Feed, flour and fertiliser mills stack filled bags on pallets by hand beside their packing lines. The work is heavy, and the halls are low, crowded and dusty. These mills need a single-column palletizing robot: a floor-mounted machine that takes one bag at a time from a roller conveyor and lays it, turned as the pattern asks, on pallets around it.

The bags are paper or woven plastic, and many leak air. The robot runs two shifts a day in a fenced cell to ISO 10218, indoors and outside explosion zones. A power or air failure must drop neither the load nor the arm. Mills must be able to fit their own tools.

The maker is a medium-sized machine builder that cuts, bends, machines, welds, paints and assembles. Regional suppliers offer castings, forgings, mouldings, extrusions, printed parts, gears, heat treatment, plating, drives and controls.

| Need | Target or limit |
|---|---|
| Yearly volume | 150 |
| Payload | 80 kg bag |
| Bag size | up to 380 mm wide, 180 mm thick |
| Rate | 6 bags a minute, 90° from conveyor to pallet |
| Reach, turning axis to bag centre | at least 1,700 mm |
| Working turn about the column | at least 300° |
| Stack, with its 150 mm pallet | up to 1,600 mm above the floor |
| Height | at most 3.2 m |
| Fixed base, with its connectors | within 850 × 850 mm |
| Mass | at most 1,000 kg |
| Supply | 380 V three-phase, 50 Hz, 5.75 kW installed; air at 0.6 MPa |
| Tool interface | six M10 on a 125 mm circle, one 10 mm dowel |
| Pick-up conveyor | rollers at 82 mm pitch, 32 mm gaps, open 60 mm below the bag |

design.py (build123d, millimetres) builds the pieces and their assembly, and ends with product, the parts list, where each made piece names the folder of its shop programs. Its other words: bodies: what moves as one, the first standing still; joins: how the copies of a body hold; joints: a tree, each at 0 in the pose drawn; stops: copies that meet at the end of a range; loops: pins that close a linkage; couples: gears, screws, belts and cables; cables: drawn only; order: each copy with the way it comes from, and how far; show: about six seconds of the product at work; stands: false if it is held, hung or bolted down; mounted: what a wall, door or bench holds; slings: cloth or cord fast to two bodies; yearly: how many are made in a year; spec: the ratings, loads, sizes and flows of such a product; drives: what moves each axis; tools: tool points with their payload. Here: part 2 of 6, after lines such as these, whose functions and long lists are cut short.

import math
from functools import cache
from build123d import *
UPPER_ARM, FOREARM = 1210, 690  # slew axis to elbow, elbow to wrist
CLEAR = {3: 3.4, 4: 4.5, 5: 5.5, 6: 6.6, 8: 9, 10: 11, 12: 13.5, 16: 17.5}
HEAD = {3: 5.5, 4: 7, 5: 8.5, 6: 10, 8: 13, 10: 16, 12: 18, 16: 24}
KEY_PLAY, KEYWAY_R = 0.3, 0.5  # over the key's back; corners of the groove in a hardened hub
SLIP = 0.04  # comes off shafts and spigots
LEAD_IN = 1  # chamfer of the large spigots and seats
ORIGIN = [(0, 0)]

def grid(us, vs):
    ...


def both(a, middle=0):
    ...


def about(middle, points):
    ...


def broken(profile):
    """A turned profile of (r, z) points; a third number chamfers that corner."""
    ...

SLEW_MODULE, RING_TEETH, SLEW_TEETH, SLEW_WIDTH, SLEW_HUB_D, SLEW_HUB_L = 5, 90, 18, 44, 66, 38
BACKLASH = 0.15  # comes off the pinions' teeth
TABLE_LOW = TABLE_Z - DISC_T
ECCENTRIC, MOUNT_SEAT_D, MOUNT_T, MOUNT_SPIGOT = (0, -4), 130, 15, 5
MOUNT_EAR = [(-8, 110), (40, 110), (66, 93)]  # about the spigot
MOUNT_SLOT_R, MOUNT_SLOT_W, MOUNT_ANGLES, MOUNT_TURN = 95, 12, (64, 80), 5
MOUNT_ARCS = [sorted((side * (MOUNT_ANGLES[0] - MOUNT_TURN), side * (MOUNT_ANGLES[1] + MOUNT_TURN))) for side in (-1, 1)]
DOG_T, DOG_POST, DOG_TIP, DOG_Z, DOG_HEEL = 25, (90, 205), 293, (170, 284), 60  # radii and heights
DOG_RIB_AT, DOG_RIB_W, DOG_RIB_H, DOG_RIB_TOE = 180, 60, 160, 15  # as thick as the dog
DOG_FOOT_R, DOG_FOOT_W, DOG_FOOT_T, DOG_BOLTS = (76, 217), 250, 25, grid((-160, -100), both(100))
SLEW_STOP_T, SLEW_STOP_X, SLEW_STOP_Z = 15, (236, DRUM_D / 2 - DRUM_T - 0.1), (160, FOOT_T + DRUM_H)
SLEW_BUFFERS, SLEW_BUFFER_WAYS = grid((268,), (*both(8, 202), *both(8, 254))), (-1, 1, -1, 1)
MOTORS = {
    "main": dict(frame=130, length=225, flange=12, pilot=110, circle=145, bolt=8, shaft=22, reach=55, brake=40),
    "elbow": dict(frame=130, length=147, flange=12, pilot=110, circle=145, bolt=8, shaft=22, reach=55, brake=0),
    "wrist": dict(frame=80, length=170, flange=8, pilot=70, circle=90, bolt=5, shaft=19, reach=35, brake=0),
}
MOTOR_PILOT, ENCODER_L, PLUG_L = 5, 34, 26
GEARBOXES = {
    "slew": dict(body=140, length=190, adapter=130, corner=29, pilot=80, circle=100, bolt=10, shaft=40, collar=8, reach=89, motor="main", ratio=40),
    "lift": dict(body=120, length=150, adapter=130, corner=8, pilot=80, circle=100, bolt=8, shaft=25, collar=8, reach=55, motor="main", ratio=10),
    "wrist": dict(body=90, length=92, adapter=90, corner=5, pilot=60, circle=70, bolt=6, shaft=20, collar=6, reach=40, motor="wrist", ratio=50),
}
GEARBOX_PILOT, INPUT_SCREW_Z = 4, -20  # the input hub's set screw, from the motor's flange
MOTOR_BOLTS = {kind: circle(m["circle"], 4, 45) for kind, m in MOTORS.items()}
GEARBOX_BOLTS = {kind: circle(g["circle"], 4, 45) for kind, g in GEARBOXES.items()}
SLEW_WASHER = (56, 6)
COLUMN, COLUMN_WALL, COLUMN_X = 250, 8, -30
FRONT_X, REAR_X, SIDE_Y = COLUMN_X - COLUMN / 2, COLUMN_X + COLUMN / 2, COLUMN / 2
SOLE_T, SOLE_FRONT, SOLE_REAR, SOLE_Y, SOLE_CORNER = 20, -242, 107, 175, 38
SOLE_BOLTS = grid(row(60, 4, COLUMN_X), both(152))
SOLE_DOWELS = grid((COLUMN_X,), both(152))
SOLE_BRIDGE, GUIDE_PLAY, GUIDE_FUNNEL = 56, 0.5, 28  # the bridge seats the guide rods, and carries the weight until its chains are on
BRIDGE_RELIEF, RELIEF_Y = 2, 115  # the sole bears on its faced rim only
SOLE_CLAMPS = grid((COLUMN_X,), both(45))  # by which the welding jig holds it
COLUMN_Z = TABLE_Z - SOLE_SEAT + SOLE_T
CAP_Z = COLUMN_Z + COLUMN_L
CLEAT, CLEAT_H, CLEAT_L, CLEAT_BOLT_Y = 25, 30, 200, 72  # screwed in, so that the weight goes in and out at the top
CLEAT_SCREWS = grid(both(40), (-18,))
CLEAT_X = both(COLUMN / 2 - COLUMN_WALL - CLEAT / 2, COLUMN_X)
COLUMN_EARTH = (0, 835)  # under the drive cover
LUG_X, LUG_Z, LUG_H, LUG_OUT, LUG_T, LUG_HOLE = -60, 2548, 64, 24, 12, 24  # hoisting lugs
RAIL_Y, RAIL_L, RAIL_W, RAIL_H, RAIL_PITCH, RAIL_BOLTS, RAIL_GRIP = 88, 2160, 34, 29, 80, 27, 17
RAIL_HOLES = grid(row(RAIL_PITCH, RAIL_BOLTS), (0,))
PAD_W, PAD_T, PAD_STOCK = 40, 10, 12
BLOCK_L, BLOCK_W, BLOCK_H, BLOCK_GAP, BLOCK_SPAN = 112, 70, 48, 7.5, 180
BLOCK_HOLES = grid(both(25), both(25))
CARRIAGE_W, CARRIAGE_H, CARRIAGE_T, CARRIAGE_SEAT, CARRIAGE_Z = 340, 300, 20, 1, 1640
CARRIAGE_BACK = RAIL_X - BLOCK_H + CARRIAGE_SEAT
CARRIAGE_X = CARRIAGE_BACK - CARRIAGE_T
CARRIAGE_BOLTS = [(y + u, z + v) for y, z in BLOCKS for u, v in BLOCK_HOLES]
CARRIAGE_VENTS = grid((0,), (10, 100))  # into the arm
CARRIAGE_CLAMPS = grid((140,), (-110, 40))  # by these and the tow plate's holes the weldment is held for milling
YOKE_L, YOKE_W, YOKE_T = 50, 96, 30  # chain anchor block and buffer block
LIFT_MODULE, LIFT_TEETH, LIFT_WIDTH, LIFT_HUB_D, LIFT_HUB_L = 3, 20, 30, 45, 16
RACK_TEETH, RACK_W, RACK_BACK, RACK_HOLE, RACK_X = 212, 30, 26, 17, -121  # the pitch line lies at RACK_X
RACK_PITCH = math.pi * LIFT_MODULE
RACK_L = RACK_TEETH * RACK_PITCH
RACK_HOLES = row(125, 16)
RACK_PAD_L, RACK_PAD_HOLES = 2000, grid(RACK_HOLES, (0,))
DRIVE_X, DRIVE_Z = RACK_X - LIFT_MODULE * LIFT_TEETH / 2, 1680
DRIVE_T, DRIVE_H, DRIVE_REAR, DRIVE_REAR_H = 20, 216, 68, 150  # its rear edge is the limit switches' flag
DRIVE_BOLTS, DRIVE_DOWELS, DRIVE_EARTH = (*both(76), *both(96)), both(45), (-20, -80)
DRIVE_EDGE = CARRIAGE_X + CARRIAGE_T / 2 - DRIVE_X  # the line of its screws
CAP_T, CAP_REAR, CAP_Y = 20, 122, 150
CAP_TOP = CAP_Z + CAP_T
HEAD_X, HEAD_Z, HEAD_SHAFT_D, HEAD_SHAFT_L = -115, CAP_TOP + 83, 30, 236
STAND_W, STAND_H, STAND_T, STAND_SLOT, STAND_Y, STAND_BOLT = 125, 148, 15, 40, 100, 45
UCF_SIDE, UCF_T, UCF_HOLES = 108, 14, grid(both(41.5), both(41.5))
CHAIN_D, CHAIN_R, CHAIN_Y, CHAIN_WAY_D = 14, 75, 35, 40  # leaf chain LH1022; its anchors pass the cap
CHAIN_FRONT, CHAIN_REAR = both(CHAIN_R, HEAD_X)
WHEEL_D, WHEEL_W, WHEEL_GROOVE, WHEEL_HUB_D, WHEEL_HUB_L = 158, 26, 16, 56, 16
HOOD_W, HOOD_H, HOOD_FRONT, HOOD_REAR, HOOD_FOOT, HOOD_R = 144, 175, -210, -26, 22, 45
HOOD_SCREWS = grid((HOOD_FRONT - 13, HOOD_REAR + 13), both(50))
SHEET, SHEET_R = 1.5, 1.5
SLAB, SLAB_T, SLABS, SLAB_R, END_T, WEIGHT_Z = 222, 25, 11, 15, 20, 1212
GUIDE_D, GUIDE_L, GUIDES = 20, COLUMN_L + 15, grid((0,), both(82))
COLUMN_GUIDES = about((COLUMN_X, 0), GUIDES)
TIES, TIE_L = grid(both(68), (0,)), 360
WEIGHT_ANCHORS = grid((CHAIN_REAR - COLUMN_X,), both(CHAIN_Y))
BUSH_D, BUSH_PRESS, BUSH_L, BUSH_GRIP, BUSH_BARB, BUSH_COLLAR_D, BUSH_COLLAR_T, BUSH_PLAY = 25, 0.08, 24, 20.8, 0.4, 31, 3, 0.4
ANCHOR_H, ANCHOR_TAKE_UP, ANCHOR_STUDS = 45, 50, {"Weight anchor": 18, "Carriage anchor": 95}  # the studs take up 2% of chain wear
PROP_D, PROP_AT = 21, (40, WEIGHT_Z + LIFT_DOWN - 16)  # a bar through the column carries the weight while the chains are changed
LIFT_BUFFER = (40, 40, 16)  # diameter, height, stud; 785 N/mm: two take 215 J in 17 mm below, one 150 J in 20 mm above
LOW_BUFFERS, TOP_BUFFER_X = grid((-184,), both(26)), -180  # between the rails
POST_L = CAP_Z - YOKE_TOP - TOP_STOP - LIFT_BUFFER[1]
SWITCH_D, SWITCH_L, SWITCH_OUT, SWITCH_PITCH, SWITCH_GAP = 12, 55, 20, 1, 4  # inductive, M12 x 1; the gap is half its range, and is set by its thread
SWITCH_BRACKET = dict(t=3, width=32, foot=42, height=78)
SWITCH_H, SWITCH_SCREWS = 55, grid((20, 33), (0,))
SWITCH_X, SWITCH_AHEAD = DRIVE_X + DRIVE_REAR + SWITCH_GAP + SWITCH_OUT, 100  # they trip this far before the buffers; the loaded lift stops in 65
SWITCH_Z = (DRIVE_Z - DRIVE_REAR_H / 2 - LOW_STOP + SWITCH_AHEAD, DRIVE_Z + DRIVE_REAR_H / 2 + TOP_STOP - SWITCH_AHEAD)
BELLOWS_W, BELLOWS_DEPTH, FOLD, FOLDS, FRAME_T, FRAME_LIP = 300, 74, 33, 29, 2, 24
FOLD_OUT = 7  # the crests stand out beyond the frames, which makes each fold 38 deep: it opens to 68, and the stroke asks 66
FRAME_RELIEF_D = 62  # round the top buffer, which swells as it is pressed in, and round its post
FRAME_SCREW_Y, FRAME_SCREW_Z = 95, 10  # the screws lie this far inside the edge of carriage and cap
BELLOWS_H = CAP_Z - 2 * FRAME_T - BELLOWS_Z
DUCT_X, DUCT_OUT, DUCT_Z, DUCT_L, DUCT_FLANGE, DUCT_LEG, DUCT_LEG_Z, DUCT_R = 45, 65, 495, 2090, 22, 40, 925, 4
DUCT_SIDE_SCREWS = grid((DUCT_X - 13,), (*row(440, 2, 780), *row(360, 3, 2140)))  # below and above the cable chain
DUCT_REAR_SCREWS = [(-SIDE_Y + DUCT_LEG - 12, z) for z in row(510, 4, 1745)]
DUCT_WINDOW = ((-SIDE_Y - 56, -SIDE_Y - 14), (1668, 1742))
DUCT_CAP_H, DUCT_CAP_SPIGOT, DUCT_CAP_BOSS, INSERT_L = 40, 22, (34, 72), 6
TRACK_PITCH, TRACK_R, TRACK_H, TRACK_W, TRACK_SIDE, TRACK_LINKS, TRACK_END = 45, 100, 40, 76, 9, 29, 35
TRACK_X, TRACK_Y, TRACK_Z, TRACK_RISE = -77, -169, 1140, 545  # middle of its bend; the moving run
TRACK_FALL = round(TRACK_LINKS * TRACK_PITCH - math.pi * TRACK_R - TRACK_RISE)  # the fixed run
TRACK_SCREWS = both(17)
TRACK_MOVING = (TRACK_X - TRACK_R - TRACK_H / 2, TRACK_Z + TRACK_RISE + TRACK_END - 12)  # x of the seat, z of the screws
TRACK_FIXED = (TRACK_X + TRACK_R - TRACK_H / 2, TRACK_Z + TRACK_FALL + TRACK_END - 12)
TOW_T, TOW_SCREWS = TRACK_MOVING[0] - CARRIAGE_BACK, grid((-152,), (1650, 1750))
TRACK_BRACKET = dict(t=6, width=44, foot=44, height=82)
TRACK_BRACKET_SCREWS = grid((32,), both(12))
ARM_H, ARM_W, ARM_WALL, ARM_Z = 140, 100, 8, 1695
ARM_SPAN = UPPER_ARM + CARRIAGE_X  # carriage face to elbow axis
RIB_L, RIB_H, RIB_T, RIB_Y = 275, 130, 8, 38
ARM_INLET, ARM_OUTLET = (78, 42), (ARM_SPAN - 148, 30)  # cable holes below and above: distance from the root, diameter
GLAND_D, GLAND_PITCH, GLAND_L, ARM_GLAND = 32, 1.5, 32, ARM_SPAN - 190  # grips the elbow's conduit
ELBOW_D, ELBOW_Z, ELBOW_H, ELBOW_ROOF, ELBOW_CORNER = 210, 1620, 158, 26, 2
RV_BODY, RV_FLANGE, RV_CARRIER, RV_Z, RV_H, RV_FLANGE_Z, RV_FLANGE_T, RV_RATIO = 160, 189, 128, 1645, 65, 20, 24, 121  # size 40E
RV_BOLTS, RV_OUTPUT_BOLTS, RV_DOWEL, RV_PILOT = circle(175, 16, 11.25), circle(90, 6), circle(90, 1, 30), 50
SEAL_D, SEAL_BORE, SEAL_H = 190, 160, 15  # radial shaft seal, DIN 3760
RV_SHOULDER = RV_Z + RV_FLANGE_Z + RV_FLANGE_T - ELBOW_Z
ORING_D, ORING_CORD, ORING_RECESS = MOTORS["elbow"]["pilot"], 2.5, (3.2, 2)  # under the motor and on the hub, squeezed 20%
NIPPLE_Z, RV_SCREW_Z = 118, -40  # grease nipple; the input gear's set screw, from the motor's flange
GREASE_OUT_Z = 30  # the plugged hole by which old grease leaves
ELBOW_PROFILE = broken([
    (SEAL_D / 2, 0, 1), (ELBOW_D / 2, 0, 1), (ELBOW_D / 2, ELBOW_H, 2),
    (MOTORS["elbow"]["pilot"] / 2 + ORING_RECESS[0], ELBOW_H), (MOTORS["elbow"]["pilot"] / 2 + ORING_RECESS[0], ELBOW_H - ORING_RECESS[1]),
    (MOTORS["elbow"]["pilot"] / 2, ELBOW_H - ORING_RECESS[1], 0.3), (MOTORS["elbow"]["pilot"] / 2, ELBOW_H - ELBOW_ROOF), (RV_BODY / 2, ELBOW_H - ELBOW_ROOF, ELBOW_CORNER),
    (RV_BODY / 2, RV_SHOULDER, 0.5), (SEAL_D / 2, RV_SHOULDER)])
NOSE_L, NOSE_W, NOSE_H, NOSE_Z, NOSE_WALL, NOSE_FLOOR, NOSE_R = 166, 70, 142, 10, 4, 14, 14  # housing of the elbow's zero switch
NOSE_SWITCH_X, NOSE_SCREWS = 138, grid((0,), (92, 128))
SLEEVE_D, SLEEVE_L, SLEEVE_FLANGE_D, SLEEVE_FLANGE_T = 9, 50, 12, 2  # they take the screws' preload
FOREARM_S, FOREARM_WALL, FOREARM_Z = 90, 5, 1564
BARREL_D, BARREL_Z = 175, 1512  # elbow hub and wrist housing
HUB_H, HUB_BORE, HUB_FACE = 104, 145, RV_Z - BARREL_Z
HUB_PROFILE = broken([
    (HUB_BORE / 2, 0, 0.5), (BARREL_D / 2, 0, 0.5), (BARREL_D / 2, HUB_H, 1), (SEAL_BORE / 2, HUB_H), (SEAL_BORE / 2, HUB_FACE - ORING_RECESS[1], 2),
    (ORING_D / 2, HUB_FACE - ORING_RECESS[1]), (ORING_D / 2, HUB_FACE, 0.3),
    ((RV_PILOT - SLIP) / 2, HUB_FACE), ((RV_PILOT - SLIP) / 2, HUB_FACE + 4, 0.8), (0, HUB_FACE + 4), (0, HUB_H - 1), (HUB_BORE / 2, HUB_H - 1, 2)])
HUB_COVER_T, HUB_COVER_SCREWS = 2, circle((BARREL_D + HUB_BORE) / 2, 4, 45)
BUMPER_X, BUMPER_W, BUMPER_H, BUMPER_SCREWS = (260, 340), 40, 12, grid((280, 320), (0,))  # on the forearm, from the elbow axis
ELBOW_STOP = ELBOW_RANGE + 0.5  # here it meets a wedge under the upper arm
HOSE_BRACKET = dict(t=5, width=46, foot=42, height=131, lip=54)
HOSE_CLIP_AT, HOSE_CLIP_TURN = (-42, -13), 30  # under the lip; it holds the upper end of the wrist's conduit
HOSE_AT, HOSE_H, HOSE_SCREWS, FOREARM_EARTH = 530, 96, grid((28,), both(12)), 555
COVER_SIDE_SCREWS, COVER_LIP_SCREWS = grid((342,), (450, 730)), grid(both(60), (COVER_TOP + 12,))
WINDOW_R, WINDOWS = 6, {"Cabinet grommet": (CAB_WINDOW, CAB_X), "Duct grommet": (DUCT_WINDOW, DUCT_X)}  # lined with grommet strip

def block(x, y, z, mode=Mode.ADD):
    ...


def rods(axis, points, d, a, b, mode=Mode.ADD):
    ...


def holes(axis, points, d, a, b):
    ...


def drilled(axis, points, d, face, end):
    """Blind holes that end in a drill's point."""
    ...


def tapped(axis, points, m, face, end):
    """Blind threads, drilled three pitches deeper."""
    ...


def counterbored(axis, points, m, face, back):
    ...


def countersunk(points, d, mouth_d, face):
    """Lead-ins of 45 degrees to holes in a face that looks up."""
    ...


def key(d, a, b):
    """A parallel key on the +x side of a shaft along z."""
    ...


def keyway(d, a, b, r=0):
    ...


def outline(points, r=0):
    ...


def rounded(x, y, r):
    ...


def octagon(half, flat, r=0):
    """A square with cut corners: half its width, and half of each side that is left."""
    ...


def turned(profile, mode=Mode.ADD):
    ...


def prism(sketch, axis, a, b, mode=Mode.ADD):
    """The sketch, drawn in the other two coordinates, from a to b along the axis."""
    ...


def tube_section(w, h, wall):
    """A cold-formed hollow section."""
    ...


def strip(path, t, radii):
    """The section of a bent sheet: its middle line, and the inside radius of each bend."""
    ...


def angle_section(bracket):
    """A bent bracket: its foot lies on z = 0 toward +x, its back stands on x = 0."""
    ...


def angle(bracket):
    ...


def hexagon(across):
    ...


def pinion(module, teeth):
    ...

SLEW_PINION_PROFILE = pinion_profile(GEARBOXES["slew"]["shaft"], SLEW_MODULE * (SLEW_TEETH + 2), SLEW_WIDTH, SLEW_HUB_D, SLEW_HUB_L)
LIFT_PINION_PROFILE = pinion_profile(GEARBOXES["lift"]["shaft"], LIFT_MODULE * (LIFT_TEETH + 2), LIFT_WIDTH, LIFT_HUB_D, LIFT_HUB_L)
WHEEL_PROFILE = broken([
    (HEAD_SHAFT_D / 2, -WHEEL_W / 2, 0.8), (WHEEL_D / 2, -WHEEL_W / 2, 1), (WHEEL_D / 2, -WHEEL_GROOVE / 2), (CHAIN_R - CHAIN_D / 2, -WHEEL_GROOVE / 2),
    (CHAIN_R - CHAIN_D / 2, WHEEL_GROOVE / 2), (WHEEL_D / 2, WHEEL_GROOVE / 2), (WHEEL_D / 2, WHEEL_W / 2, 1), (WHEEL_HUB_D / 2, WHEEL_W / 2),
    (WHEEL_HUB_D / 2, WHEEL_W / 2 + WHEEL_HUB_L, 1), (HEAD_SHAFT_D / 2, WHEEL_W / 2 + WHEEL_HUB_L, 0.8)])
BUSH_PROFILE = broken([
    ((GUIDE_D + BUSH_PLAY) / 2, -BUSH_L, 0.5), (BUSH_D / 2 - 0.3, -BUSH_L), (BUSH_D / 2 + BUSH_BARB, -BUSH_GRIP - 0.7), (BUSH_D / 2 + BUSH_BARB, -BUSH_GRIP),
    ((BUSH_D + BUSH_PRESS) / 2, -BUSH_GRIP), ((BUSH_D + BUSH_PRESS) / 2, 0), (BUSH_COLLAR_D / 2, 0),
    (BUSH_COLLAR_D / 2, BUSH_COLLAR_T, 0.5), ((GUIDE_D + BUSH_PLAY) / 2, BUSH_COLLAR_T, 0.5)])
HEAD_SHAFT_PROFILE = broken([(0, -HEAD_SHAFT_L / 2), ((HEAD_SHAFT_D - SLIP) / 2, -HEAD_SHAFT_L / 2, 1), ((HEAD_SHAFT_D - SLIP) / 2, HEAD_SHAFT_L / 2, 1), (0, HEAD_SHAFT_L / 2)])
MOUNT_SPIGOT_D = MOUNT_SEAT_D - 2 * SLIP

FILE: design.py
@cache
def make_eccentric_plate():
    """About the slew gearbox; it lies on z = 0, and turns about its spigot."""
    pilot = GEARBOXES["slew"]["pilot"]
    with BuildSketch() as arcs:
        for start, end in MOUNT_ARCS:
            SlotArc(Edge.make_circle(MOUNT_SLOT_R, Plane((*ECCENTRIC, 0)), start, end), MOUNT_SLOT_W)
    with BuildPart() as p:
        rods("Z", [ECCENTRIC], MOUNT_SPIGOT_D, -MOUNT_SPIGOT, 0)
        chamfer(p.edges().group_by(Axis.Z)[0], LEAD_IN)
        rods("Z", ORIGIN, GEARBOXES["slew"]["body"], 0, MOUNT_T)
        prism(outline(about(ECCENTRIC, MOUNT_EAR + [(x, -y) for x, y in MOUNT_EAR[::-1]]), 8), "Z", 0, MOUNT_T)
        prism(arcs.sketch, "Z", 0, MOUNT_T, Mode.SUBTRACT)
        holes("Z", ORIGIN, pilot, -MOUNT_SPIGOT, MOUNT_T)
        countersunk(ORIGIN, pilot, pilot + 2 * LEAD_IN, MOUNT_T)
        counterbored("Z", GEARBOX_BOLTS["slew"], 10, -MOUNT_SPIGOT, MOUNT_T)
    return p.part


@cache
def make_slew_dog():
    """x is the distance from the slew axis, y the height above the floor; it reaches out under the base flange."""
    (inner, outer), (low, high), top = DOG_POST, DOG_Z, TABLE_LOW - DOG_FOOT_T
    with BuildPart() as p:
        with BuildSketch() as s:
            add(outline([(inner, top), (inner, low + DOG_HEEL), (inner + DOG_HEEL, low), (DOG_TIP, low), (DOG_TIP, high), (outer, high), (outer, top)]))
            fillet(s.vertices().sort_by_distance((outer, high))[0], 10)
        extrude(amount=DOG_T / 2, both=True)
    return p.part


@cache
def make_dog_rib():
    """From the corner between the dog and its foot, which it leaves free for their weld."""
    w, h, toe = DOG_RIB_W, DOG_RIB_H, DOG_RIB_TOE
    with BuildPart() as p:
        prism(outline([(toe, 0), (w, 0), (w, -toe), (toe, -h), (0, -h), (0, -toe)]), "Z", *both(DOG_T / 2))
    return p.part


@cache
def make_dog_foot():
    """Its round edge runs inside the slewing ring's teeth."""
    inner, outer = DOG_FOOT_R
    with BuildPart() as p:
        prism(rounded((-DOG_TIP, -inner), both(DOG_FOOT_W / 2), 10), "Z", 0, DOG_FOOT_T)
        rods("Z", ORIGIN, 2 * outer, 0, DOG_FOOT_T, Mode.INTERSECT)
        holes("Z", DOG_BOLTS, CLEAR[16], 0, DOG_FOOT_T)
    return p.part


@cache
def make_slew_stop():
    """A web between the drum's wall and the base flange, with two buffers on each face."""
    with BuildPart() as p:
        block(SLEW_STOP_X, SLEW_STOP_Z, both(SLEW_STOP_T / 2))
        holes("Z", SLEW_BUFFERS, 8, *both(SLEW_STOP_T / 2))
    return p.part


@cache
def make_slew_pinion():
    with BuildPart() as p:
        turned(SLEW_PINION_PROFILE)
        prism(pinion(SLEW_MODULE, SLEW_TEETH), "Z", 0, SLEW_WIDTH + SLEW_HUB_L, Mode.INTERSECT)
        keyway(GEARBOXES["slew"]["shaft"], 0, SLEW_WIDTH + SLEW_HUB_L, KEYWAY_R)
    return p.part


@cache
def make_washer(bore, d, t):
    with BuildPart() as p:
        rods("Z", ORIGIN, d, 0, t)
        holes("Z", ORIGIN, bore, 0, t)
    return p.part


@cache
def make_pinion_washer():
    return make_washer(CLEAR[12], *SLEW_WASHER)


# ======== Servo motors: flange face on z = 0, shaft toward -z, plugs on +x
def motor_rooms(m):
    """Where the winding's room begins and ends, and where the encoder's cap begins."""
    cap = m["length"] - ENCODER_L
    return m["flange"] + 10, cap - m["brake"] - 12, cap


def motor_plugs(kind):
    """Where the power cable and the encoder cable leave their angled plugs, toward -z."""
    m = MOTORS[kind]
    return (m["frame"] / 2 + 18, 0, m["length"] - 68 - PLUG_L), (m["frame"] / 2 + 42, 0, m["length"] - 16 - PLUG_L)


@cache
def make_motor_case(kind):
    m = MOTORS[kind]
    half, (front, rear, cap) = m["frame"] / 2, motor_rooms(m)
    flute = (m["circle"] / 2 - HEAD[m["bolt"]] / 2 - 1) * math.sqrt(2) - half
    with BuildPart() as p:
        prism(rounded(both(half), both(half), half / 6), "Z", 0, m["flange"])
        rods("Z", ORIGIN, m["pilot"] - SLIP, -MOTOR_PILOT, 0)
        prism(octagon(half, flute, 3), "Z", m["flange"], cap)
        turned(broken([(0, cap), (0.9 * half, cap), (0.9 * half, m["length"], 5), (0, m["length"])]))
        for (x, _, z), d in zip(motor_plugs(kind), (0.2 * m["frame"], 0.15 * m["frame"])):
            rods("X", [(0, z + PLUG_L)], d - 2, 0.8 * half, x)
            rods("Z", [(x, 0)], d, z, z + PLUG_L + d / 2)
        holes("Z", MOTOR_BOLTS[kind], CLEAR[m["bolt"]], 0, m["flange"])
        holes("Z", ORIGIN, 1.7 * half, front, rear)
        holes("Z", ORIGIN, 1.4 * half, cap, m["length"] - 4)
        if m["brake"]:
            holes("Z", ORIGIN, 1.6 * half, rear + 10, cap - 4)
        holes("Z", ORIGIN, m["shaft"] + 0.06, -MOTOR_PILOT, cap)  # its two bearings
    return p.part


@cache
def make_motor_stator(kind):
    m = MOTORS[kind]
    half, (front, rear, _) = m["frame"] / 2, motor_rooms(m)
    with BuildPart() as p:
        rods("Z", ORIGIN, 1.5 * half, front + 2, rear - 2)
        rods("Z", ORIGIN, 1.7 * half, front + 12, rear - 12)
        holes("Z", ORIGIN, half + 1, front, rear)
    return p.part


@cache
def make_motor_rotor(kind):
    m = MOTORS[kind]
    half, (front, rear, cap) = m["frame"] / 2, motor_rooms(m)
    with BuildPart() as p:
        turned(broken([(0, -m["reach"]), ((m["shaft"] - SLIP) / 2, -m["reach"], 0.8), ((m["shaft"] - SLIP) / 2, cap), (4.5, cap), (4.5, cap + 20), (0, cap + 20)]))
        key(m["shaft"], -m["reach"] + 3, -MOTOR_PILOT - 7)
        rods("Z", ORIGIN, m["shaft"] + 8, front + 0.1, rear - 0.1)
        rods("Z", ORIGIN, half, front + 12, rear - 12)  # magnets
        if m["brake"]:
            rods("Z", ORIGIN, 1.3 * half, rear + 10.2, rear + 15)  # brake disc
    return p.part


@cache
def make_motor_brake(kind):
    m = MOTORS[kind]
    _, rear, cap = motor_rooms(m)
    with BuildPart() as p:
        rods("Z", ORIGIN, 0.76 * m["frame"], rear + 15.2, cap - 4)
        holes("Z", ORIGIN, m["shaft"] + 8, rear, cap)
    return p.part


@cache
def make_encoder():
    with BuildPart() as p:
        rods("Z", ORIGIN, 44, 0, 24)
        holes("Z", ORIGIN, 24, 0, 2)
        holes("Z", ORIGIN, 9.4, 0, 21)
    return p.part


# ======== Planetary gearboxes: mounting face on z = 0, output toward -z
def gear_room(g):
    """Where the planet carrier begins and ends."""
    return 0.22 * g["length"], g["length"] - MOTORS[g["motor"]]["reach"] - 8


def input_hub(m, face, sun_d, sun_from, screw_z):
    """The hub that takes a motor's shaft by key and set screw, and its sun pinion."""
    rods("Z", ORIGIN, 2 * m["shaft"], face - m["reach"] - 6, face - MOTOR_PILOT - 3)
    rods("Z", ORIGIN, sun_d, sun_from, face - m["reach"] - 6)
    holes("Z", ORIGIN, m["shaft"], face - m["reach"] - 1, face)
    keyway(m["shaft"], face - m["reach"], face)
    holes("Y", [(0, screw_z)], 5, 0, m["shaft"])


@cache
def make_gearbox_case(kind):
    g = GEARBOXES[kind]
    m, (front, rear), half = MOTORS[g["motor"]], gear_room(g), g["adapter"] / 2
    with BuildPart() as p:
        rods("Z", ORIGIN, g["pilot"] - SLIP, -GEARBOX_PILOT, 0)
        if g["body"] == g["adapter"]:
            prism(octagon(half, half - 9), "Z", 0, g["length"])
            prism(rounded(both(half), both(half), 5), "Z", 0, 12)
        else:
            rods("Z", ORIGIN, g["body"], 0, g["length"] - 20)
        holes("Z", GEARBOX_BOLTS[kind], g["bolt"], 0, 2.25 * g["bolt"])
        prism(rounded(both(half), both(half), g["corner"]), "Z", g["length"] - (14 if g["body"] == g["adapter"] else 48), g["length"])
        holes("Z", ORIGIN, m["pilot"], g["length"] - MOTOR_PILOT - 1, g["length"])
        holes("Z", ORIGIN, 2 * m["shaft"] + 0.1, rear, g["length"])
        holes("Z", ORIGIN, 0.72 * g["body"], front, rear)
        holes("Z", ORIGIN, g["shaft"] + 10.1, -GEARBOX_PILOT, front)  # its output bearings
        holes("Y", [(0, g["length"] + INPUT_SCREW_Z)], 8, 0, g["body"])  # for the key to the input hub's set screw
        holes("Z", MOTOR_BOLTS[g["motor"]], m["bolt"], g["length"] - 2.5 * m["bolt"], g["length"])
    return p.part


@cache
def make_gearbox_output(kind):
    g = GEARBOXES[kind]
    front, rear = gear_room(g)
    with BuildPart() as p:
        turned(broken([(0, -g["reach"]), ((g["shaft"] - SLIP) / 2, -g["reach"], 0.8), ((g["shaft"] - SLIP) / 2, 0), (0, 0)]))
        key(g["shaft"], -g["reach"] + 3, -g["collar"] - 4)
        rods("Z", ORIGIN, g["shaft"] + 10, -g["collar"], front + 1)
        rods("Z", ORIGIN, 0.72 * g["body"] - 2, front + 0.1, rear - 0.1)  # carrier with its planets
        holes("Z", ORIGIN, 16, front + 10, rear)
        if kind == "slew":
            holes("Z", ORIGIN, 12, -g["reach"], 28 - g["reach"])
    return p.part


@cache
def make_gearbox_input(kind):
    g = GEARBOXES[kind]
    with BuildPart() as p:
        input_hub(MOTORS[g["motor"]], g["length"], 15.8, gear_room(g)[0] + 10.1, g["length"] + INPUT_SCREW_Z)
    return p.part


# ======== Column
COLUMN_CLEAT_SCREWS = about((0, CAP_Z), CLEAT_SCREWS)
COLUMN_HOLES = [  # axis, points, thread, side
    ("Y", DUCT_SIDE_SCREWS, 5, -1),
    ("Y", [(TRACK_FIXED[0] - u, TRACK_FIXED[1] + v) for u, v in TRACK_BRACKET_SCREWS], 6, -1),
    ("Y", grid([SWITCH_X + u for u, _ in SWITCH_SCREWS], SWITCH_Z), 5, 1),
    ("X", [*DUCT_REAR_SCREWS, *COVER_LIP_SCREWS, COLUMN_EARTH], 5, 1),
]


@cache
def make_column_tube():
    """Drawn at its distance from the slew axis and its height above the floor."""
    with BuildPart() as p:
        prism(Pos(COLUMN_X, 0) * tube_section(COLUMN, COLUMN, COLUMN_WALL), "Z", COLUMN_Z, CAP_Z)
        for axis, points, m, side in COLUMN_HOLES:
            middle = COLUMN_X if axis == "X" else 0
            holes(axis, points, m, middle, middle + side * COLUMN)
        holes("X", [PROP_AT], PROP_D, FRONT_X, REAR_X)
        holes("X", COLUMN_CLEAT_SCREWS, CLEAR[12], FRONT_X, REAR_X)
    return p.part


WEIGHT_BUFFER = [(COLUMN_X, 0)]


@cache
def make_column_sole():
    inside = COLUMN / 2 - COLUMN_WALL
    side = [(SOLE_REAR, SOLE_Y), (SOLE_FRONT + SOLE_CORNER, SOLE_Y), (SOLE_FRONT, SOLE_Y - SOLE_CORNER)]
    with BuildPart() as p:
        prism(outline(side + [(x, -y) for x, y in side[::-1]], 10), "Z", 0, SOLE_T)
        for way in (-1, 1):
            prism(rounded((COLUMN_X + way * SOLE_BRIDGE / 2, COLUMN_X + way * inside), both(inside), COLUMN_WALL), "Z", 0, SOLE_T, Mode.SUBTRACT)
        block(both(SOLE_BRIDGE, COLUMN_X), both(RELIEF_Y), (0, BRIDGE_RELIEF), Mode.SUBTRACT)
        for points, d in ((SOLE_BOLTS, CLEAR[16]), (SOLE_DOWELS, 12), (SOLE_CLAMPS, CLEAR[8]), (LOW_BUFFERS + WEIGHT_BUFFER, 8), (COLUMN_GUIDES, GUIDE_D + GUIDE_PLAY)):
            holes("Z", points, d, 0, SOLE_T)
        countersunk(COLUMN_GUIDES, GUIDE_D + GUIDE_PLAY, GUIDE_FUNNEL, SOLE_T)
    return p.part


@cache
def make_cleat():
    with BuildPart() as p:
        block(both(CLEAT / 2), both(CLEAT_L / 2), (-CLEAT_H, 0))
        holes("Z", grid((0,), both(CLEAT_BOLT_Y)), 12, -CLEAT_H, 0)
        holes("X", CLEAT_SCREWS, 12, *both(CLEAT / 2))
    return p.part


@cache
def make_lug():
    with BuildPart() as p:
        with BuildSketch():
            with Locations((LUG_OUT, 0)):
                Circle(LUG_H / 2)
            Rectangle(LUG_OUT, LUG_H, align=(Align.MIN, Align.CENTER))
            Rectangle(LUG_H, LUG_H, align=(Align.MAX, Align.CENTER), mode=Mode.SUBTRACT)
        extrude(amount=LUG_T / 2, both=True)
        holes("Z", [(LUG_OUT + 4, 0)], LUG_HOLE, *both(LUG_T))
    return p.part


@cache
def make_rail_pad():
    with BuildPart() as p:
        block(both(RAIL_L / 2), both(PAD_W / 2), (0, PAD_STOCK))
        block(both(RAIL_L / 2), (-PAD_W / 2, RAIL_W / 2), (PAD_T, PAD_STOCK), Mode.SUBTRACT)  # leaves the rail's shoulder
        holes("Z", RAIL_HOLES, 8, 0, PAD_T)
    return p.part


@cache
def make_rack_pad():
    with BuildPart() as p:
        block(both(RACK_PAD_L / 2), both(PAD_W / 2), (0, PAD_STOCK))
        block(both(RACK_PAD_L / 2), (-PAD_W / 2, RACK_BACK - RACK_HOLE), (PAD_T, PAD_STOCK), Mode.SUBTRACT)  # leaves the rack's shoulder
        holes("Z", RACK_PAD_HOLES, 8, 0, PAD_T)
    return p.part


def rail_section(play=0.0):
    side = [(RAIL_W / 2, 0), (RAIL_W / 2, 9), (12, 14), (12, 17), (RAIL_W / 2, 22), (RAIL_W / 2, RAIL_H - 3), (RAIL_W / 2 - 3, RAIL_H + play)]
    return outline([(y + play, z) for y, z in side] + [(-y - play, z) for y, z in side[::-1]])


@cache
def make_rail():
    with BuildPart() as p:
        prism(rail_section(), "X", *both(RAIL_L / 2))
        holes("Z", RAIL_HOLES, CLEAR[8], 0, RAIL_H)
        holes("Z", RAIL_HOLES, 14, RAIL_GRIP, RAIL_H)
    return p.part


@cache
def make_rail_block():
    with BuildPart() as p:
        block(both(40), both(BLOCK_W / 2), (BLOCK_GAP, BLOCK_H))
        block(both(BLOCK_L / 2), both(BLOCK_W / 2 - 1), (BLOCK_GAP, BLOCK_H - 2))  # end caps and wipers
        prism(rail_section(0.05), "X", *both(BLOCK_L), Mode.SUBTRACT)
        holes("Z", BLOCK_HOLES, 8, BLOCK_H - 13, BLOCK_H)
    return p.part


@cache
def make_rack():
    """The pitch line lies on y = 0 and the teeth point to -y; each end is the middle of a gap."""
    flank = lambda y: RACK_PITCH / 4 + BACKLASH / 2 - y * math.tan(math.radians(20))
    tip, root = -LIFT_MODULE, 1.25 * LIFT_MODULE
    teeth = [at for k in range(RACK_TEETH) for a in [RACK_PITCH * k - RACK_L / 2]
             for at in ((a + flank(root), root), (a + flank(tip), tip), (a + RACK_PITCH - flank(tip), tip), (a + RACK_PITCH - flank(root), root))]
    with BuildPart() as p:
        prism(outline([(-RACK_L / 2, RACK_BACK), (-RACK_L / 2, root), *teeth, (RACK_L / 2, root), (RACK_L / 2, RACK_BACK)]), "Z", 0, RACK_W)
        counterbored("Z", grid(RACK_HOLES, (RACK_HOLE,)), 8, RACK_W, 0)
    return p.part


@cache
def make_buffer(d, h, stud):
    with BuildPart() as p:
        turned(broken([(0, -stud), (4, -stud, 0.6), (4, 0), (d / 2, 0), (d / 2, h, 3), (0, h)]))
    return p.part


POST_THREAD = 18


@cache
def make_buffer_post():
    with BuildPart() as p:
        rods("Z", ORIGIN, LIFT_BUFFER[0], 0, POST_L)
        tapped("Z", ORIGIN, 8, 0, POST_THREAD)
        tapped("Z", ORIGIN, 8, POST_L, POST_L - POST_THREAD)
    return p.part


@cache
def make_switch_bracket():
    with BuildPart() as p:
        angle(SWITCH_BRACKET)
        holes("Z", SWITCH_SCREWS, CLEAR[5], 0, SWITCH_BRACKET["t"])
        holes("X", [(0, SWITCH_H)], SWITCH_D, 0, SWITCH_BRACKET["t"])
    return p.part


@cache
def make_switch():
    """Its sensing face lies on z = 0."""
    with BuildPart() as p:
        turned(broken([(0, 0), (SWITCH_D / 2, 0, 0.6), (SWITCH_D / 2, SWITCH_L - 8), (4, SWITCH_L - 8), (4, SWITCH_L), (0, SWITCH_L)]))
    return p.part


# ======== Head
CAP_BOLTS = grid(CLEAT_X, both(CLEAT_BOLT_Y))
STAND_SCREWS = grid(both(STAND_BOLT, HEAD_X), both(STAND_Y + STAND_T / 2))
CHAIN_WAYS = grid((CHAIN_FRONT, CHAIN_REAR), both(CHAIN_Y))
CAP_FRAME_SCREWS = grid(both(FRAME_SCREW_Y), (FRAME_SCREW_Z,))


@cache
def make_cap():
    with BuildPart() as p:
        prism(rounded((CARRIAGE_X, CAP_REAR), both(CAP_Y), 10), "Z", 0, CAP_T)
        holes("Z", CHAIN_WAYS, CHAIN_WAY_D, 0, CAP_T)
        counterbored("Z", STAND_SCREWS, 8, 0, CAP_T)
        for points, d in ((CAP_BOLTS, CLEAR[12]), (COLUMN_GUIDES, CLEAR[10]), (HOOD_SCREWS, 5), ([(TOP_BUFFER_X, 0)], CLEAR[8])):
            holes("Z", points, d, 0, CAP_T)
        tapped("X", CAP_FRAME_SCREWS, 5, CARRIAGE_X, CARRIAGE_X + 12)
    return p.part


@cache
def make_bearing_stand():
    """About the head shaft, whose end lies in its slot."""
    low = CAP_TOP - HEAD_Z
    with BuildPart() as p:
        with BuildSketch() as s:
            add(rounded(both(STAND_W / 2), (low, low + STAND_H), 0))
            with Locations((0, STAND_H / 2)):
                SlotCenterToCenter(STAND_H, STAND_SLOT, rotation=90, mode=Mode.SUBTRACT)
            fillet(s.vertices().group_by(Axis.Y)[-1], 6)
        extrude(amount=STAND_T)
        holes("Z", UCF_HOLES, 10, 0, STAND_T)
        tapped("Y", grid(both(STAND_BOLT), (STAND_T / 2,)), 8, low, low + 16)
    return p.part


@cache
def make_flange_bearing():
    with BuildPart() as p:
        prism(rounded(both(UCF_SIDE / 2), both(UCF_SIDE / 2), 12), "Z", 0, UCF_T)
        turned(broken([(0, UCF_T), (41, UCF_T), (39, 29, 2), (0, 29)]))
        holes("Z", UCF_HOLES, 12, 0, UCF_T)
        holes("Z", ORIGIN, 46, 0, 29)
        holes("Z", ORIGIN, 54.1, 10, 26)
    return p.part


def bearing_insert(bore, balls, a, b, middle):
    with BuildPart() as p:
        rods("Z", ORIGIN, bore + 14, a, b)
        rods("Z", ORIGIN, balls, *both(7.95, middle))
        holes("Z", ORIGIN, bore, a, b)
        holes("X", [(0, b - 5)], 6, 0, bore)
    return p.part


@cache
def make_flange_bearing_ring():
    return bearing_insert(HEAD_SHAFT_D, 54, 2, 40, 18)


@cache
def make_head_shaft():
    with BuildPart() as p:
        turned(HEAD_SHAFT_PROFILE)
    return p.part


WHEEL_SCREW_Z = (WHEEL_W + WHEEL_HUB_L) / 2


@cache
def make_chain_wheel():
    with BuildPart() as p:
        turned(WHEEL_PROFILE)
        holes("X", [(0, WHEEL_SCREW_Z)], 8, 0, WHEEL_HUB_D)
    return p.part


def hood_section():
    low, top = SHEET / 2, HOOD_H - SHEET / 2
    path = [(HOOD_FRONT - HOOD_FOOT, low), (HOOD_FRONT, low), (HOOD_FRONT, top), (HOOD_REAR, top), (HOOD_REAR, low), (HOOD_REAR + HOOD_FOOT, low)]
    return path, SHEET, [SHEET_R, HOOD_R, SHEET_R, SHEET_R]


@cache
def make_hood():
    with BuildPart() as p:
        prism(strip(*hood_section()), "Y", *both(HOOD_W / 2))
        holes("Z", HOOD_SCREWS, CLEAR[5], 0, SHEET)
    return p.part


@cache
def make_chain_anchor(shank):
    with BuildPart() as p:
        block(both(7), both(11), (0, ANCHOR_H))
        block(both(7), both(7.2), (ANCHOR_H - 22, ANCHOR_H), Mode.SUBTRACT)
        rods("Y", [(0, ANCHOR_H - 9)], 5, -12, 12)  # the chain's pin
        turned(broken([(0, -shank), (6, -shank, 0.6), (6, 0), (0, 0)]))
    return p.part


# ======== Counterweight
def slab(t, guide_d):
    prism(rounded(both(SLAB / 2), both(SLAB / 2), SLAB_R), "Z", 0, t)
    holes("Z", GUIDES, guide_d, 0, t)


@cache
def make_weight_slab():
    with BuildPart() as p:
        slab(SLAB_T, GUIDE_D + 7)
        for _, y in GUIDES:  # open to the edge
            block(both((GUIDE_D + 7) / 2), (y, 2 * y), (0, SLAB_T), Mode.SUBTRACT)
        holes("Z", TIES, SLAB_T - 5, 0, SLAB_T)
    return p.part


@cache
def make_weight_end():
    with BuildPart() as p:
        slab(END_T, BUSH_D)
        holes("Z", TIES, CLEAR[16], 0, END_T)
        holes("Z", WEIGHT_ANCHORS, 12, 0, END_T)
    return p.part


@cache
def make_weight_bush():
    with BuildPart() as p:
        turned(BUSH_PROFILE)
    return p.part


@cache
def make_guide_rod():
    with BuildPart() as p:
        rods("Z", ORIGIN, GUIDE_D, -GUIDE_L, 0)
        tapped("Z", ORIGIN, 10, 0, -20)
    return p.part


# ======== Carriage, upper arm and lift drive
CARRIAGE_FRAME_SCREWS = grid(both(FRAME_SCREW_Y), (CARRIAGE_H / 2 - FRAME_SCREW_Z,))
CARRIAGE_TOW_SCREWS = [(y, z - CARRIAGE_Z) for y, z in TOW_SCREWS]
EDGE_BOLTS, EDGE_DOWELS = ([(DRIVE_Z - CARRIAGE_Z + v, CARRIAGE_T / 2) for v in vs] for vs in (DRIVE_BOLTS, DRIVE_DOWELS))


@cache
def make_carriage():
    """x across the column, y up, z from the arm's side toward the rails."""
    with BuildPart() as p:
        block(both(CARRIAGE_W / 2), both(CARRIAGE_H / 2), (0, CARRIAGE_T))
        for middle in both(RAIL_Y):
            block(both(BLOCK_W / 2 + 1, middle), both(CARRIAGE_H), (CARRIAGE_T - CARRIAGE_SEAT, CARRIAGE_T), Mode.SUBTRACT)
        holes("Z", CARRIAGE_BOLTS + CARRIAGE_TOW_SCREWS + CARRIAGE_VENTS + CARRIAGE_CLAMPS, CLEAR[8], 0, CARRIAGE_T)
        holes("Z", CARRIAGE_FRAME_SCREWS, 5, 0, CARRIAGE_T)
        tapped("X", EDGE_BOLTS, 10, CARRIAGE_W / 2, CARRIAGE_W / 2 - 22)
        drilled("X", EDGE_DOWELS, 8, CARRIAGE_W / 2, CARRIAGE_W / 2 - 16)
    return p.part


YOKE_HOLES = grid((CHAIN_FRONT - CARRIAGE_BACK,), both(CHAIN_Y))


@cache
def make_chain_yoke():
    with BuildPart() as p:
        block((0, YOKE_L), both(YOKE_W / 2), (-YOKE_T, 0))
        holes("Z", YOKE_HOLES, CLEAR[12], -YOKE_T, 0)
    return p.part


@cache
def make_buffer_block():
    with BuildPart() as p:
        block((0, YOKE_L), both(YOKE_W / 2), (0, YOKE_T))
    return p.part


ARM_L = ARM_SPAN - math.sqrt(ELBOW_D ** 2 - (ARM_W - 2 * ARM_WALL) ** 2) / 2


@cache
def make_arm_tube():
    with BuildPart() as p:
        prism(tube_section(ARM_W, ARM_H, ARM_WALL), "X", 0, ARM_L)
        holes("Z", [(ARM_SPAN, 0)], ELBOW_D, *both(ARM_H))  # coped to the elbow housing
        holes("Z", [(ARM_INLET[0], 0)], ARM_INLET[1], -ARM_H, 0)
        holes("Z", [(ARM_OUTLET[0], 0)], ARM_OUTLET[1], 0, ARM_H)
        holes("Z", [(ARM_GLAND, 0)], GLAND_D, 0, ARM_H)
    return p.part

@cache
def make_arm_rib():
    with BuildPart() as p:
        prism(outline([(10, 0), (RIB_L, 0), (RIB_L, -4), (10, -RIB_H), (0, -RIB_H), (0, -10)]), "Z", *both(RIB_T / 2))
    return p.part


@cache
def make_drive_plate():
    """About the lift pinion; z runs from the gearbox's side toward the column."""
    front = DRIVE_EDGE - CARRIAGE_T / 2
    side = [(front, DRIVE_H / 2), (front + 40, DRIVE_H / 2), (DRIVE_REAR, DRIVE_REAR_H / 2)]
    with BuildPart() as p:
        prism(outline(side + [(x, -y) for x, y in side[::-1]], 4), "Z", 0, DRIVE_T)
        holes("Z", ORIGIN, GEARBOXES["lift"]["pilot"], 0, DRIVE_T)
        counterbored("Z", GEARBOX_BOLTS["lift"], 8, DRIVE_T, 0)
        holes("Z", grid((DRIVE_EDGE,), DRIVE_BOLTS), CLEAR[10], 0, DRIVE_T)
        holes("Z", grid((DRIVE_EDGE,), DRIVE_DOWELS), 8, 0, DRIVE_T)
        holes("Z", [DRIVE_EARTH], 5, 0, DRIVE_T)
    return p.part


LIFT_SCREW_Z = LIFT_WIDTH + LIFT_HUB_L / 2


@cache
def make_lift_pinion():
    with BuildPart() as p:
        turned(LIFT_PINION_PROFILE)
        prism(pinion(LIFT_MODULE, LIFT_TEETH), "Z", 0, LIFT_WIDTH + LIFT_HUB_L, Mode.INTERSECT)
        keyway(GEARBOXES["lift"]["shaft"], 0, LIFT_WIDTH + LIFT_HUB_L, KEYWAY_R)
        holes("Y", [(0, LIFT_SCREW_Z)], 6, 0, LIFT_HUB_D)
    return p.part


def bellows_section(inset, width):
    """A U that is open toward the column."""
    side = [(BELLOWS_DEPTH, BELLOWS_W / 2 - inset), (inset, BELLOWS_W / 2 - inset)]
    inner = [(inset + width, BELLOWS_W / 2 - inset - width), (BELLOWS_DEPTH, BELLOWS_W / 2 - inset - width)]
    mirrored = lambda points: [(x, -y) for x, y in points[::-1]]
    return outline(side + mirrored(side) + mirrored(inner) + inner)


@cache
def make_bellows():
    with BuildPart() as p:
        loft([Pos(0, 0, BELLOWS_H * k / FOLDS / 2) * bellows_section(-FOLD_OUT if k % 2 else FOLD - 2, 2) for k in range(2 * FOLDS + 1)], ruled=True)
    return p.part


def frame_section():
    t = FRAME_T
    return [(t / 2, -FRAME_LIP), (t / 2, -t / 2), (BELLOWS_DEPTH, -t / 2)], t, [t]


@cache
def make_bellows_frame():
    """The bellows is glued to its face on z = 0; the lip is screwed to the carriage or the cap."""
    t = FRAME_T
    with BuildPart() as p:
        prism(strip(*frame_section()), "Y", *both(BELLOWS_W / 2))
        prism(rounded((FOLD + 1, 2 * BELLOWS_DEPTH), both(BELLOWS_W / 2 - FOLD - 1), 3), "Z", -t, 0, Mode.SUBTRACT)
        holes("Z", [(TOP_BUFFER_X - CARRIAGE_X + t, 0)], FRAME_RELIEF_D, -t, 0)
        block((0, t), both(ARM_W / 2 + 12), (-FRAME_LIP, -FRAME_LIP + 6), Mode.SUBTRACT)  # clears the arm's weld
        holes("X", grid(both(FRAME_SCREW_Y), (-2 * t - FRAME_SCREW_Z,)), CLEAR[5], 0, t)
    return p.part


# ======== Cable duct and cable chain
def duct_section():
    t, near = SHEET, -SIDE_Y - DUCT_OUT + SHEET / 2
    path = [(DUCT_X - DUCT_FLANGE, -SIDE_Y - t / 2), (DUCT_X + t / 2, -SIDE_Y - t / 2), (DUCT_X + t / 2, near), (REAR_X + t / 2, near), (REAR_X + t / 2, DUCT_LEG - SIDE_Y)]
    return path, t, [DUCT_R] * 3


@cache
def make_duct():
    """Drawn at its place on the column."""
    t = SHEET
    with BuildPart() as p:
        prism(strip(*duct_section()), "Z", DUCT_Z, DUCT_Z + DUCT_L)
        block((REAR_X, REAR_X + t), (-SIDE_Y, 0), (DUCT_Z, DUCT_LEG_Z), Mode.SUBTRACT)  # clears the drive cover
        prism(rounded(*DUCT_WINDOW, WINDOW_R), "X", DUCT_X, DUCT_X + t, Mode.SUBTRACT)
        holes("Y", DUCT_SIDE_SCREWS, CLEAR[5], -SIDE_Y - t, -SIDE_Y)
        holes("X", DUCT_REAR_SCREWS, CLEAR[5], REAR_X, REAR_X + t)
        holes("X", [(-SIDE_Y - DUCT_OUT / 2, DUCT_Z + DUCT_L - DUCT_CAP_SPIGOT / 2)], CLEAR[4], REAR_X, REAR_X + t)
    return p.part


DUCT_CAP_AT = ((DUCT_X + REAR_X + SHEET) / 2, -SIDE_Y - DUCT_OUT / 2, DUCT_Z + DUCT_L)
DUCT_CAP_WAY = (0, -13)


@cache
def make_duct_cap():
    """Closes the duct, and lets the upper limit switch's lead out over the column's cap."""
    x, y = (REAR_X + SHEET - DUCT_X) / 2, DUCT_OUT / 2
    with BuildPart() as p:
        prism(rounded(both(x), both(y), DUCT_R + 1), "Z", 0, DUCT_CAP_H)
        prism(rounded((SHEET + 0.5 - x, x - SHEET), (SHEET + 0.4 - y, y - 0.4), DUCT_R), "Z", -DUCT_CAP_SPIGOT, 0)
        rods("Z", [DUCT_CAP_WAY], DUCT_CAP_BOSS[0], DUCT_CAP_H, DUCT_CAP_BOSS[1])
        fillet(p.edges().group_by(Axis.Z)[-1], 8)
        prism(rounded((5 - x, x - 12), both(y - 5), 3), "Z", -DUCT_CAP_SPIGOT, DUCT_CAP_H - 4, Mode.SUBTRACT)
        holes("Z", [DUCT_CAP_WAY], 8, 0, DUCT_CAP_BOSS[1])
        holes("X", [(0, -DUCT_CAP_SPIGOT / 2)], 5, 0, x)  # for a threaded insert
    return p.part


def track_at(s):
    """The place on the cable chain's middle line, s from the moving end's pin, about the middle of its bend."""
    turn = min(max((s - TRACK_RISE) / TRACK_R, 0), math.pi)
    rise = max(TRACK_RISE - s, s - TRACK_RISE - math.pi * TRACK_R, 0)
    return Location((-TRACK_R * math.cos(turn), rise - TRACK_R * math.sin(turn)), math.degrees(turn) - 90)


@cache
def make_cable_chain():
    half, inner = TRACK_W / 2, TRACK_W / 2 - TRACK_SIDE
    ends = ((-TRACK_R, TRACK_RISE + TRACK_END), (TRACK_R, TRACK_FALL + TRACK_END))
    pins = [track_at(TRACK_PITCH * k) for k in range(TRACK_LINKS + 1)]
    links = [track_at(TRACK_PITCH * (k + 0.5)) for k in range(TRACK_LINKS)]
    with BuildSketch() as plates:
        with Locations(*pins):
            Circle(TRACK_H / 2 - 1)
    with BuildSketch() as dots:
        with Locations(*pins):
            Circle(7)
    with BuildSketch() as bars:
        with Locations(*links):
            with GridLocations(0, TRACK_H - 7, 1, 2):
                Rectangle(20, 5)
    band = strip([ends[0], (-TRACK_R, -TRACK_R), (TRACK_R, -TRACK_R), ends[1]], TRACK_H, [TRACK_R - TRACK_H / 2 - 0.5] * 2)
    with BuildPart() as p:
        prism(bars.sketch, "Y", -inner, inner)
        for side in (-1, 1):
            prism(band, "Y", side * inner, side * (half - 2))
            prism(plates.sketch, "Y", side * (half - 2), side * half)
            prism(dots.sketch, "Y", side * (half - 3), side * half, Mode.SUBTRACT)
        for x, z in ends:
            block((x - TRACK_H / 2, x - TRACK_H / 2 + 3), both(inner), (z - 26, z))
            holes("X", grid(TRACK_SCREWS, (z - 12,)), CLEAR[6], x - TRACK_H / 2, x)
    return p.part


TOW_TRACK_SCREWS = [(TRACK_Y + y, TRACK_MOVING[1]) for y in TRACK_SCREWS]


@cache
def make_tow_plate():
    """Carries the cable chain's moving end; x and y are the carriage's, with heights above the floor."""
    near, edge, inner = TRACK_Y - TRACK_W / 2, -CARRIAGE_W / 2, -135
    low, top, wing = TOW_SCREWS[0][1] - 18, TOW_SCREWS[1][1] + 18, both(16, TRACK_MOVING[1] - 4)
    with BuildPart() as p:
        prism(outline([(edge, low), (inner, low), (inner, top), (edge, top), (edge, wing[1]), (near, wing[1]), (near, wing[0]), (edge, wing[0])], 5), "Z", 0, TOW_T)
        holes("Z", TOW_SCREWS, 8, 0, TOW_T)
        holes("Z", TOW_TRACK_SCREWS, 6, 0, TOW_T)
    return p.part


TRACK_BRACKET_HOLES = [(0, -TRACK_Y - SIDE_Y + y) for y in TRACK_SCREWS]


@cache
def make_chain_bracket():
    with BuildPart() as p:
        angle(TRACK_BRACKET)
        holes("Z", TRACK_BRACKET_SCREWS, CLEAR[6], 0, TRACK_BRACKET["t"])
        holes("X", TRACK_BRACKET_HOLES, 6, 0, TRACK_BRACKET["t"])
    return p.part


# ======== Elbow
@cache
def make_elbow_housing():
    with BuildPart() as p:
        turned(ELBOW_PROFILE)
        tapped("Z", RV_BOLTS, 8, RV_SHOULDER, RV_SHOULDER + 19)
        tapped("Z", MOTOR_BOLTS["elbow"], 8, ELBOW_H, ELBOW_H - 16)
        tapped("X", NOSE_SCREWS, 6, -ELBOW_D / 2, 12 - ELBOW_D / 2)
        holes("Y", [(0, NIPPLE_Z), (0, GREASE_OUT_Z)], 6, 0, ELBOW_D)
    return p.part


@cache
def make_elbow_stop():
    """From the elbow axis along +x; at each end of the fold, the forearm's bumper lies flat on one of its flanks."""
    fold = math.radians(180 - ELBOW_STOP)
    flank = [(x, x * math.tan(fold) - BUMPER_W / 2 / math.cos(fold)) for x in BUMPER_X]
    with BuildPart() as p:
        prism(outline(flank + [(x, -y) for x, y in flank[::-1]], 3), "Z", 0, BUMPER_H)
    return p.part


@cache
def make_elbow_bumper():
    with BuildPart() as p:
        prism(rounded(BUMPER_X, both(BUMPER_W / 2), 4), "Z", 0, BUMPER_H)
        counterbored("Z", BUMPER_SCREWS, 8, BUMPER_H, 0)
    return p.part


@cache
def make_reducer_case():
    """The output face lies on z = 0."""
    with BuildPart() as p:
        rods("Z", ORIGIN, RV_BODY - SLIP, 3, RV_H)
        rods("Z", ORIGIN, RV_FLANGE, RV_FLANGE_Z, RV_FLANGE_Z + RV_FLANGE_T)
        holes("Z", ORIGIN, RV_CARRIER + 0.1, 0, RV_H)
        holes("Z", ORIGIN, RV_CARRIER + 14.1, 12, RV_H - 12)
        holes("Z", RV_BOLTS, CLEAR[8], 0, RV_H)
    return p.part


@cache
def make_reducer_output():
    with BuildPart() as p:
        rods("Z", ORIGIN, RV_CARRIER, 0, RV_H - 2)
        rods("Z", ORIGIN, RV_CARRIER + 14, 12.05, RV_H - 12.05)  # main bearings and cycloid discs
        holes("Z", ORIGIN, RV_PILOT, 0, 5)
        holes("Z", ORIGIN, 24, 12, RV_H)
        holes("Z", RV_OUTPUT_BOLTS, 12, 0, 24)
        holes("Z", RV_DOWEL, 10, 0, 14)
    return p.part


@cache
def make_reducer_input():
    with BuildPart() as p:
        input_hub(MOTORS["elbow"], ELBOW_Z + ELBOW_H - RV_Z, 23.9, 12.1, ELBOW_Z + ELBOW_H + RV_SCREW_Z - RV_Z)
    return p.part


@cache
def make_seal():
    r, out = SEAL_BORE / 2, SEAL_D / 2
    with BuildPart() as p:
        turned([(out, 0), (out, SEAL_H), (out - 3, SEAL_H), (out - 3, 3), (r + 4, 3), (r + 4, 12), (r + 2, 12), (r - 0.3, 9), (r + 2, 5), (r + 2, 0)])
    return p.part


@cache
def make_o_ring():
    with BuildPart() as p:
        Torus((ORING_D + ORING_CORD) / 2, ORING_CORD / 2)
    return p.part


@cache
def make_nipple():
    with BuildPart() as p:
        turned([(0, -6), (3, -6), (3, 4), (2, 7), (3.25, 9), (3.25, 10), (2, 12), (0, 12)])
        prism(hexagon(7), "Z", 0, 4)
    return p.part


@cache
def make_nose_housing():
    """About the elbow housing, on which it sits toward -x."""
    x, z, w = (-NOSE_L, -ELBOW_D / 2 + 20), (NOSE_Z, NOSE_Z + NOSE_H), NOSE_WALL
    with BuildPart() as p:
        block(x, both(NOSE_W / 2), z)
        fillet(p.edges().filter_by(Axis.Y).group_by(Axis.X)[0], NOSE_R)
        prism(rounded((x[0] + w, 0), (z[0] + NOSE_FLOOR, z[1] - w), NOSE_R - w), "Y", *both(NOSE_W / 2 - w), Mode.SUBTRACT)
        rods("X", NOSE_SCREWS, SLEEVE_FLANGE_D + 7, x[0] + w, x[1])
        holes("Z", ORIGIN, ELBOW_D, *z)
        holes("X", NOSE_SCREWS, SLEEVE_D + 0.4, *x)
        holes("X", NOSE_SCREWS, SLEEVE_FLANGE_D + 0.6, x[0], SLEEVE_FLANGE_T - ELBOW_D / 2 - SLEEVE_L)
        holes("Z", [(-NOSE_SWITCH_X, 0)], SWITCH_D + 0.6, z[0], z[0] + NOSE_FLOOR)
        holes("Y", [(-NOSE_SWITCH_X, 72)], 9, 0, NOSE_W)
    return p.part


# ======== Forearm and wrist
@cache
def make_elbow_hub():
    with BuildPart() as p:
        turned(HUB_PROFILE)
        holes("Z", RV_OUTPUT_BOLTS, CLEAR[12], 0, HUB_FACE)
        drilled("Z", RV_DOWEL, 10, HUB_FACE, HUB_FACE - 13)
        tapped("Z", HUB_COVER_SCREWS, 4, 0, 10)
    return p.part


@cache
def make_hub_cover():
    with BuildPart() as p:
        rods("Z", ORIGIN, BARREL_D + 2, -HUB_COVER_T, 0)
        holes("Z", HUB_COVER_SCREWS, CLEAR[4], -HUB_COVER_T, 0)
    return p.part


FOREARM_END = math.sqrt(BARREL_D ** 2 - (FOREARM_S - 2 * FOREARM_WALL) ** 2) / 2
FOREARM_SCREWS = [(HOSE_AT - u, v) for u, v in HOSE_SCREWS] + [(FOREARM_EARTH, 0)]


@cache
def make_forearm_tube():
    """From the elbow axis along +x."""
    with BuildPart() as p:
        prism(tube_section(FOREARM_S, FOREARM_S, FOREARM_WALL), "X", FOREARM_END, FOREARM - FOREARM_END)
        holes("Z", [(0, 0), (FOREARM, 0)], BARREL_D, *both(FOREARM_S))  # coped to hub and wrist housing
        holes("Z", FOREARM_SCREWS, 5, 0, FOREARM_S)
        holes("Z", BUMPER_SCREWS, 8, 0, FOREARM_S)
    return p.part


HOSE_LIP_Z = HOSE_BRACKET["height"] - HOSE_BRACKET["t"]


def hose_section():
    """An angle whose top is bent over toward the wrist."""
    (foot, heel, _), t, radii = angle_section(HOSE_BRACKET)
    return [foot, heel, (t / 2, HOSE_LIP_Z + t / 2), (-HOSE_BRACKET["lip"], HOSE_LIP_Z + t / 2)], t, 2 * radii


@cache
def make_hose_bracket():
    with BuildPart() as p:
        prism(strip(*hose_section()), "Y", *both(HOSE_BRACKET["width"] / 2))
        holes("Z", [HOSE_CLIP_AT], 5, HOSE_LIP_Z, HOSE_BRACKET["height"])
        holes("Z", HOSE_SCREWS, CLEAR[5], 0, HOSE_BRACKET["t"])
        holes("X", [(0, HOSE_H)], GLAND_D, 0, HOSE_BRACKET["t"])
    return p.part
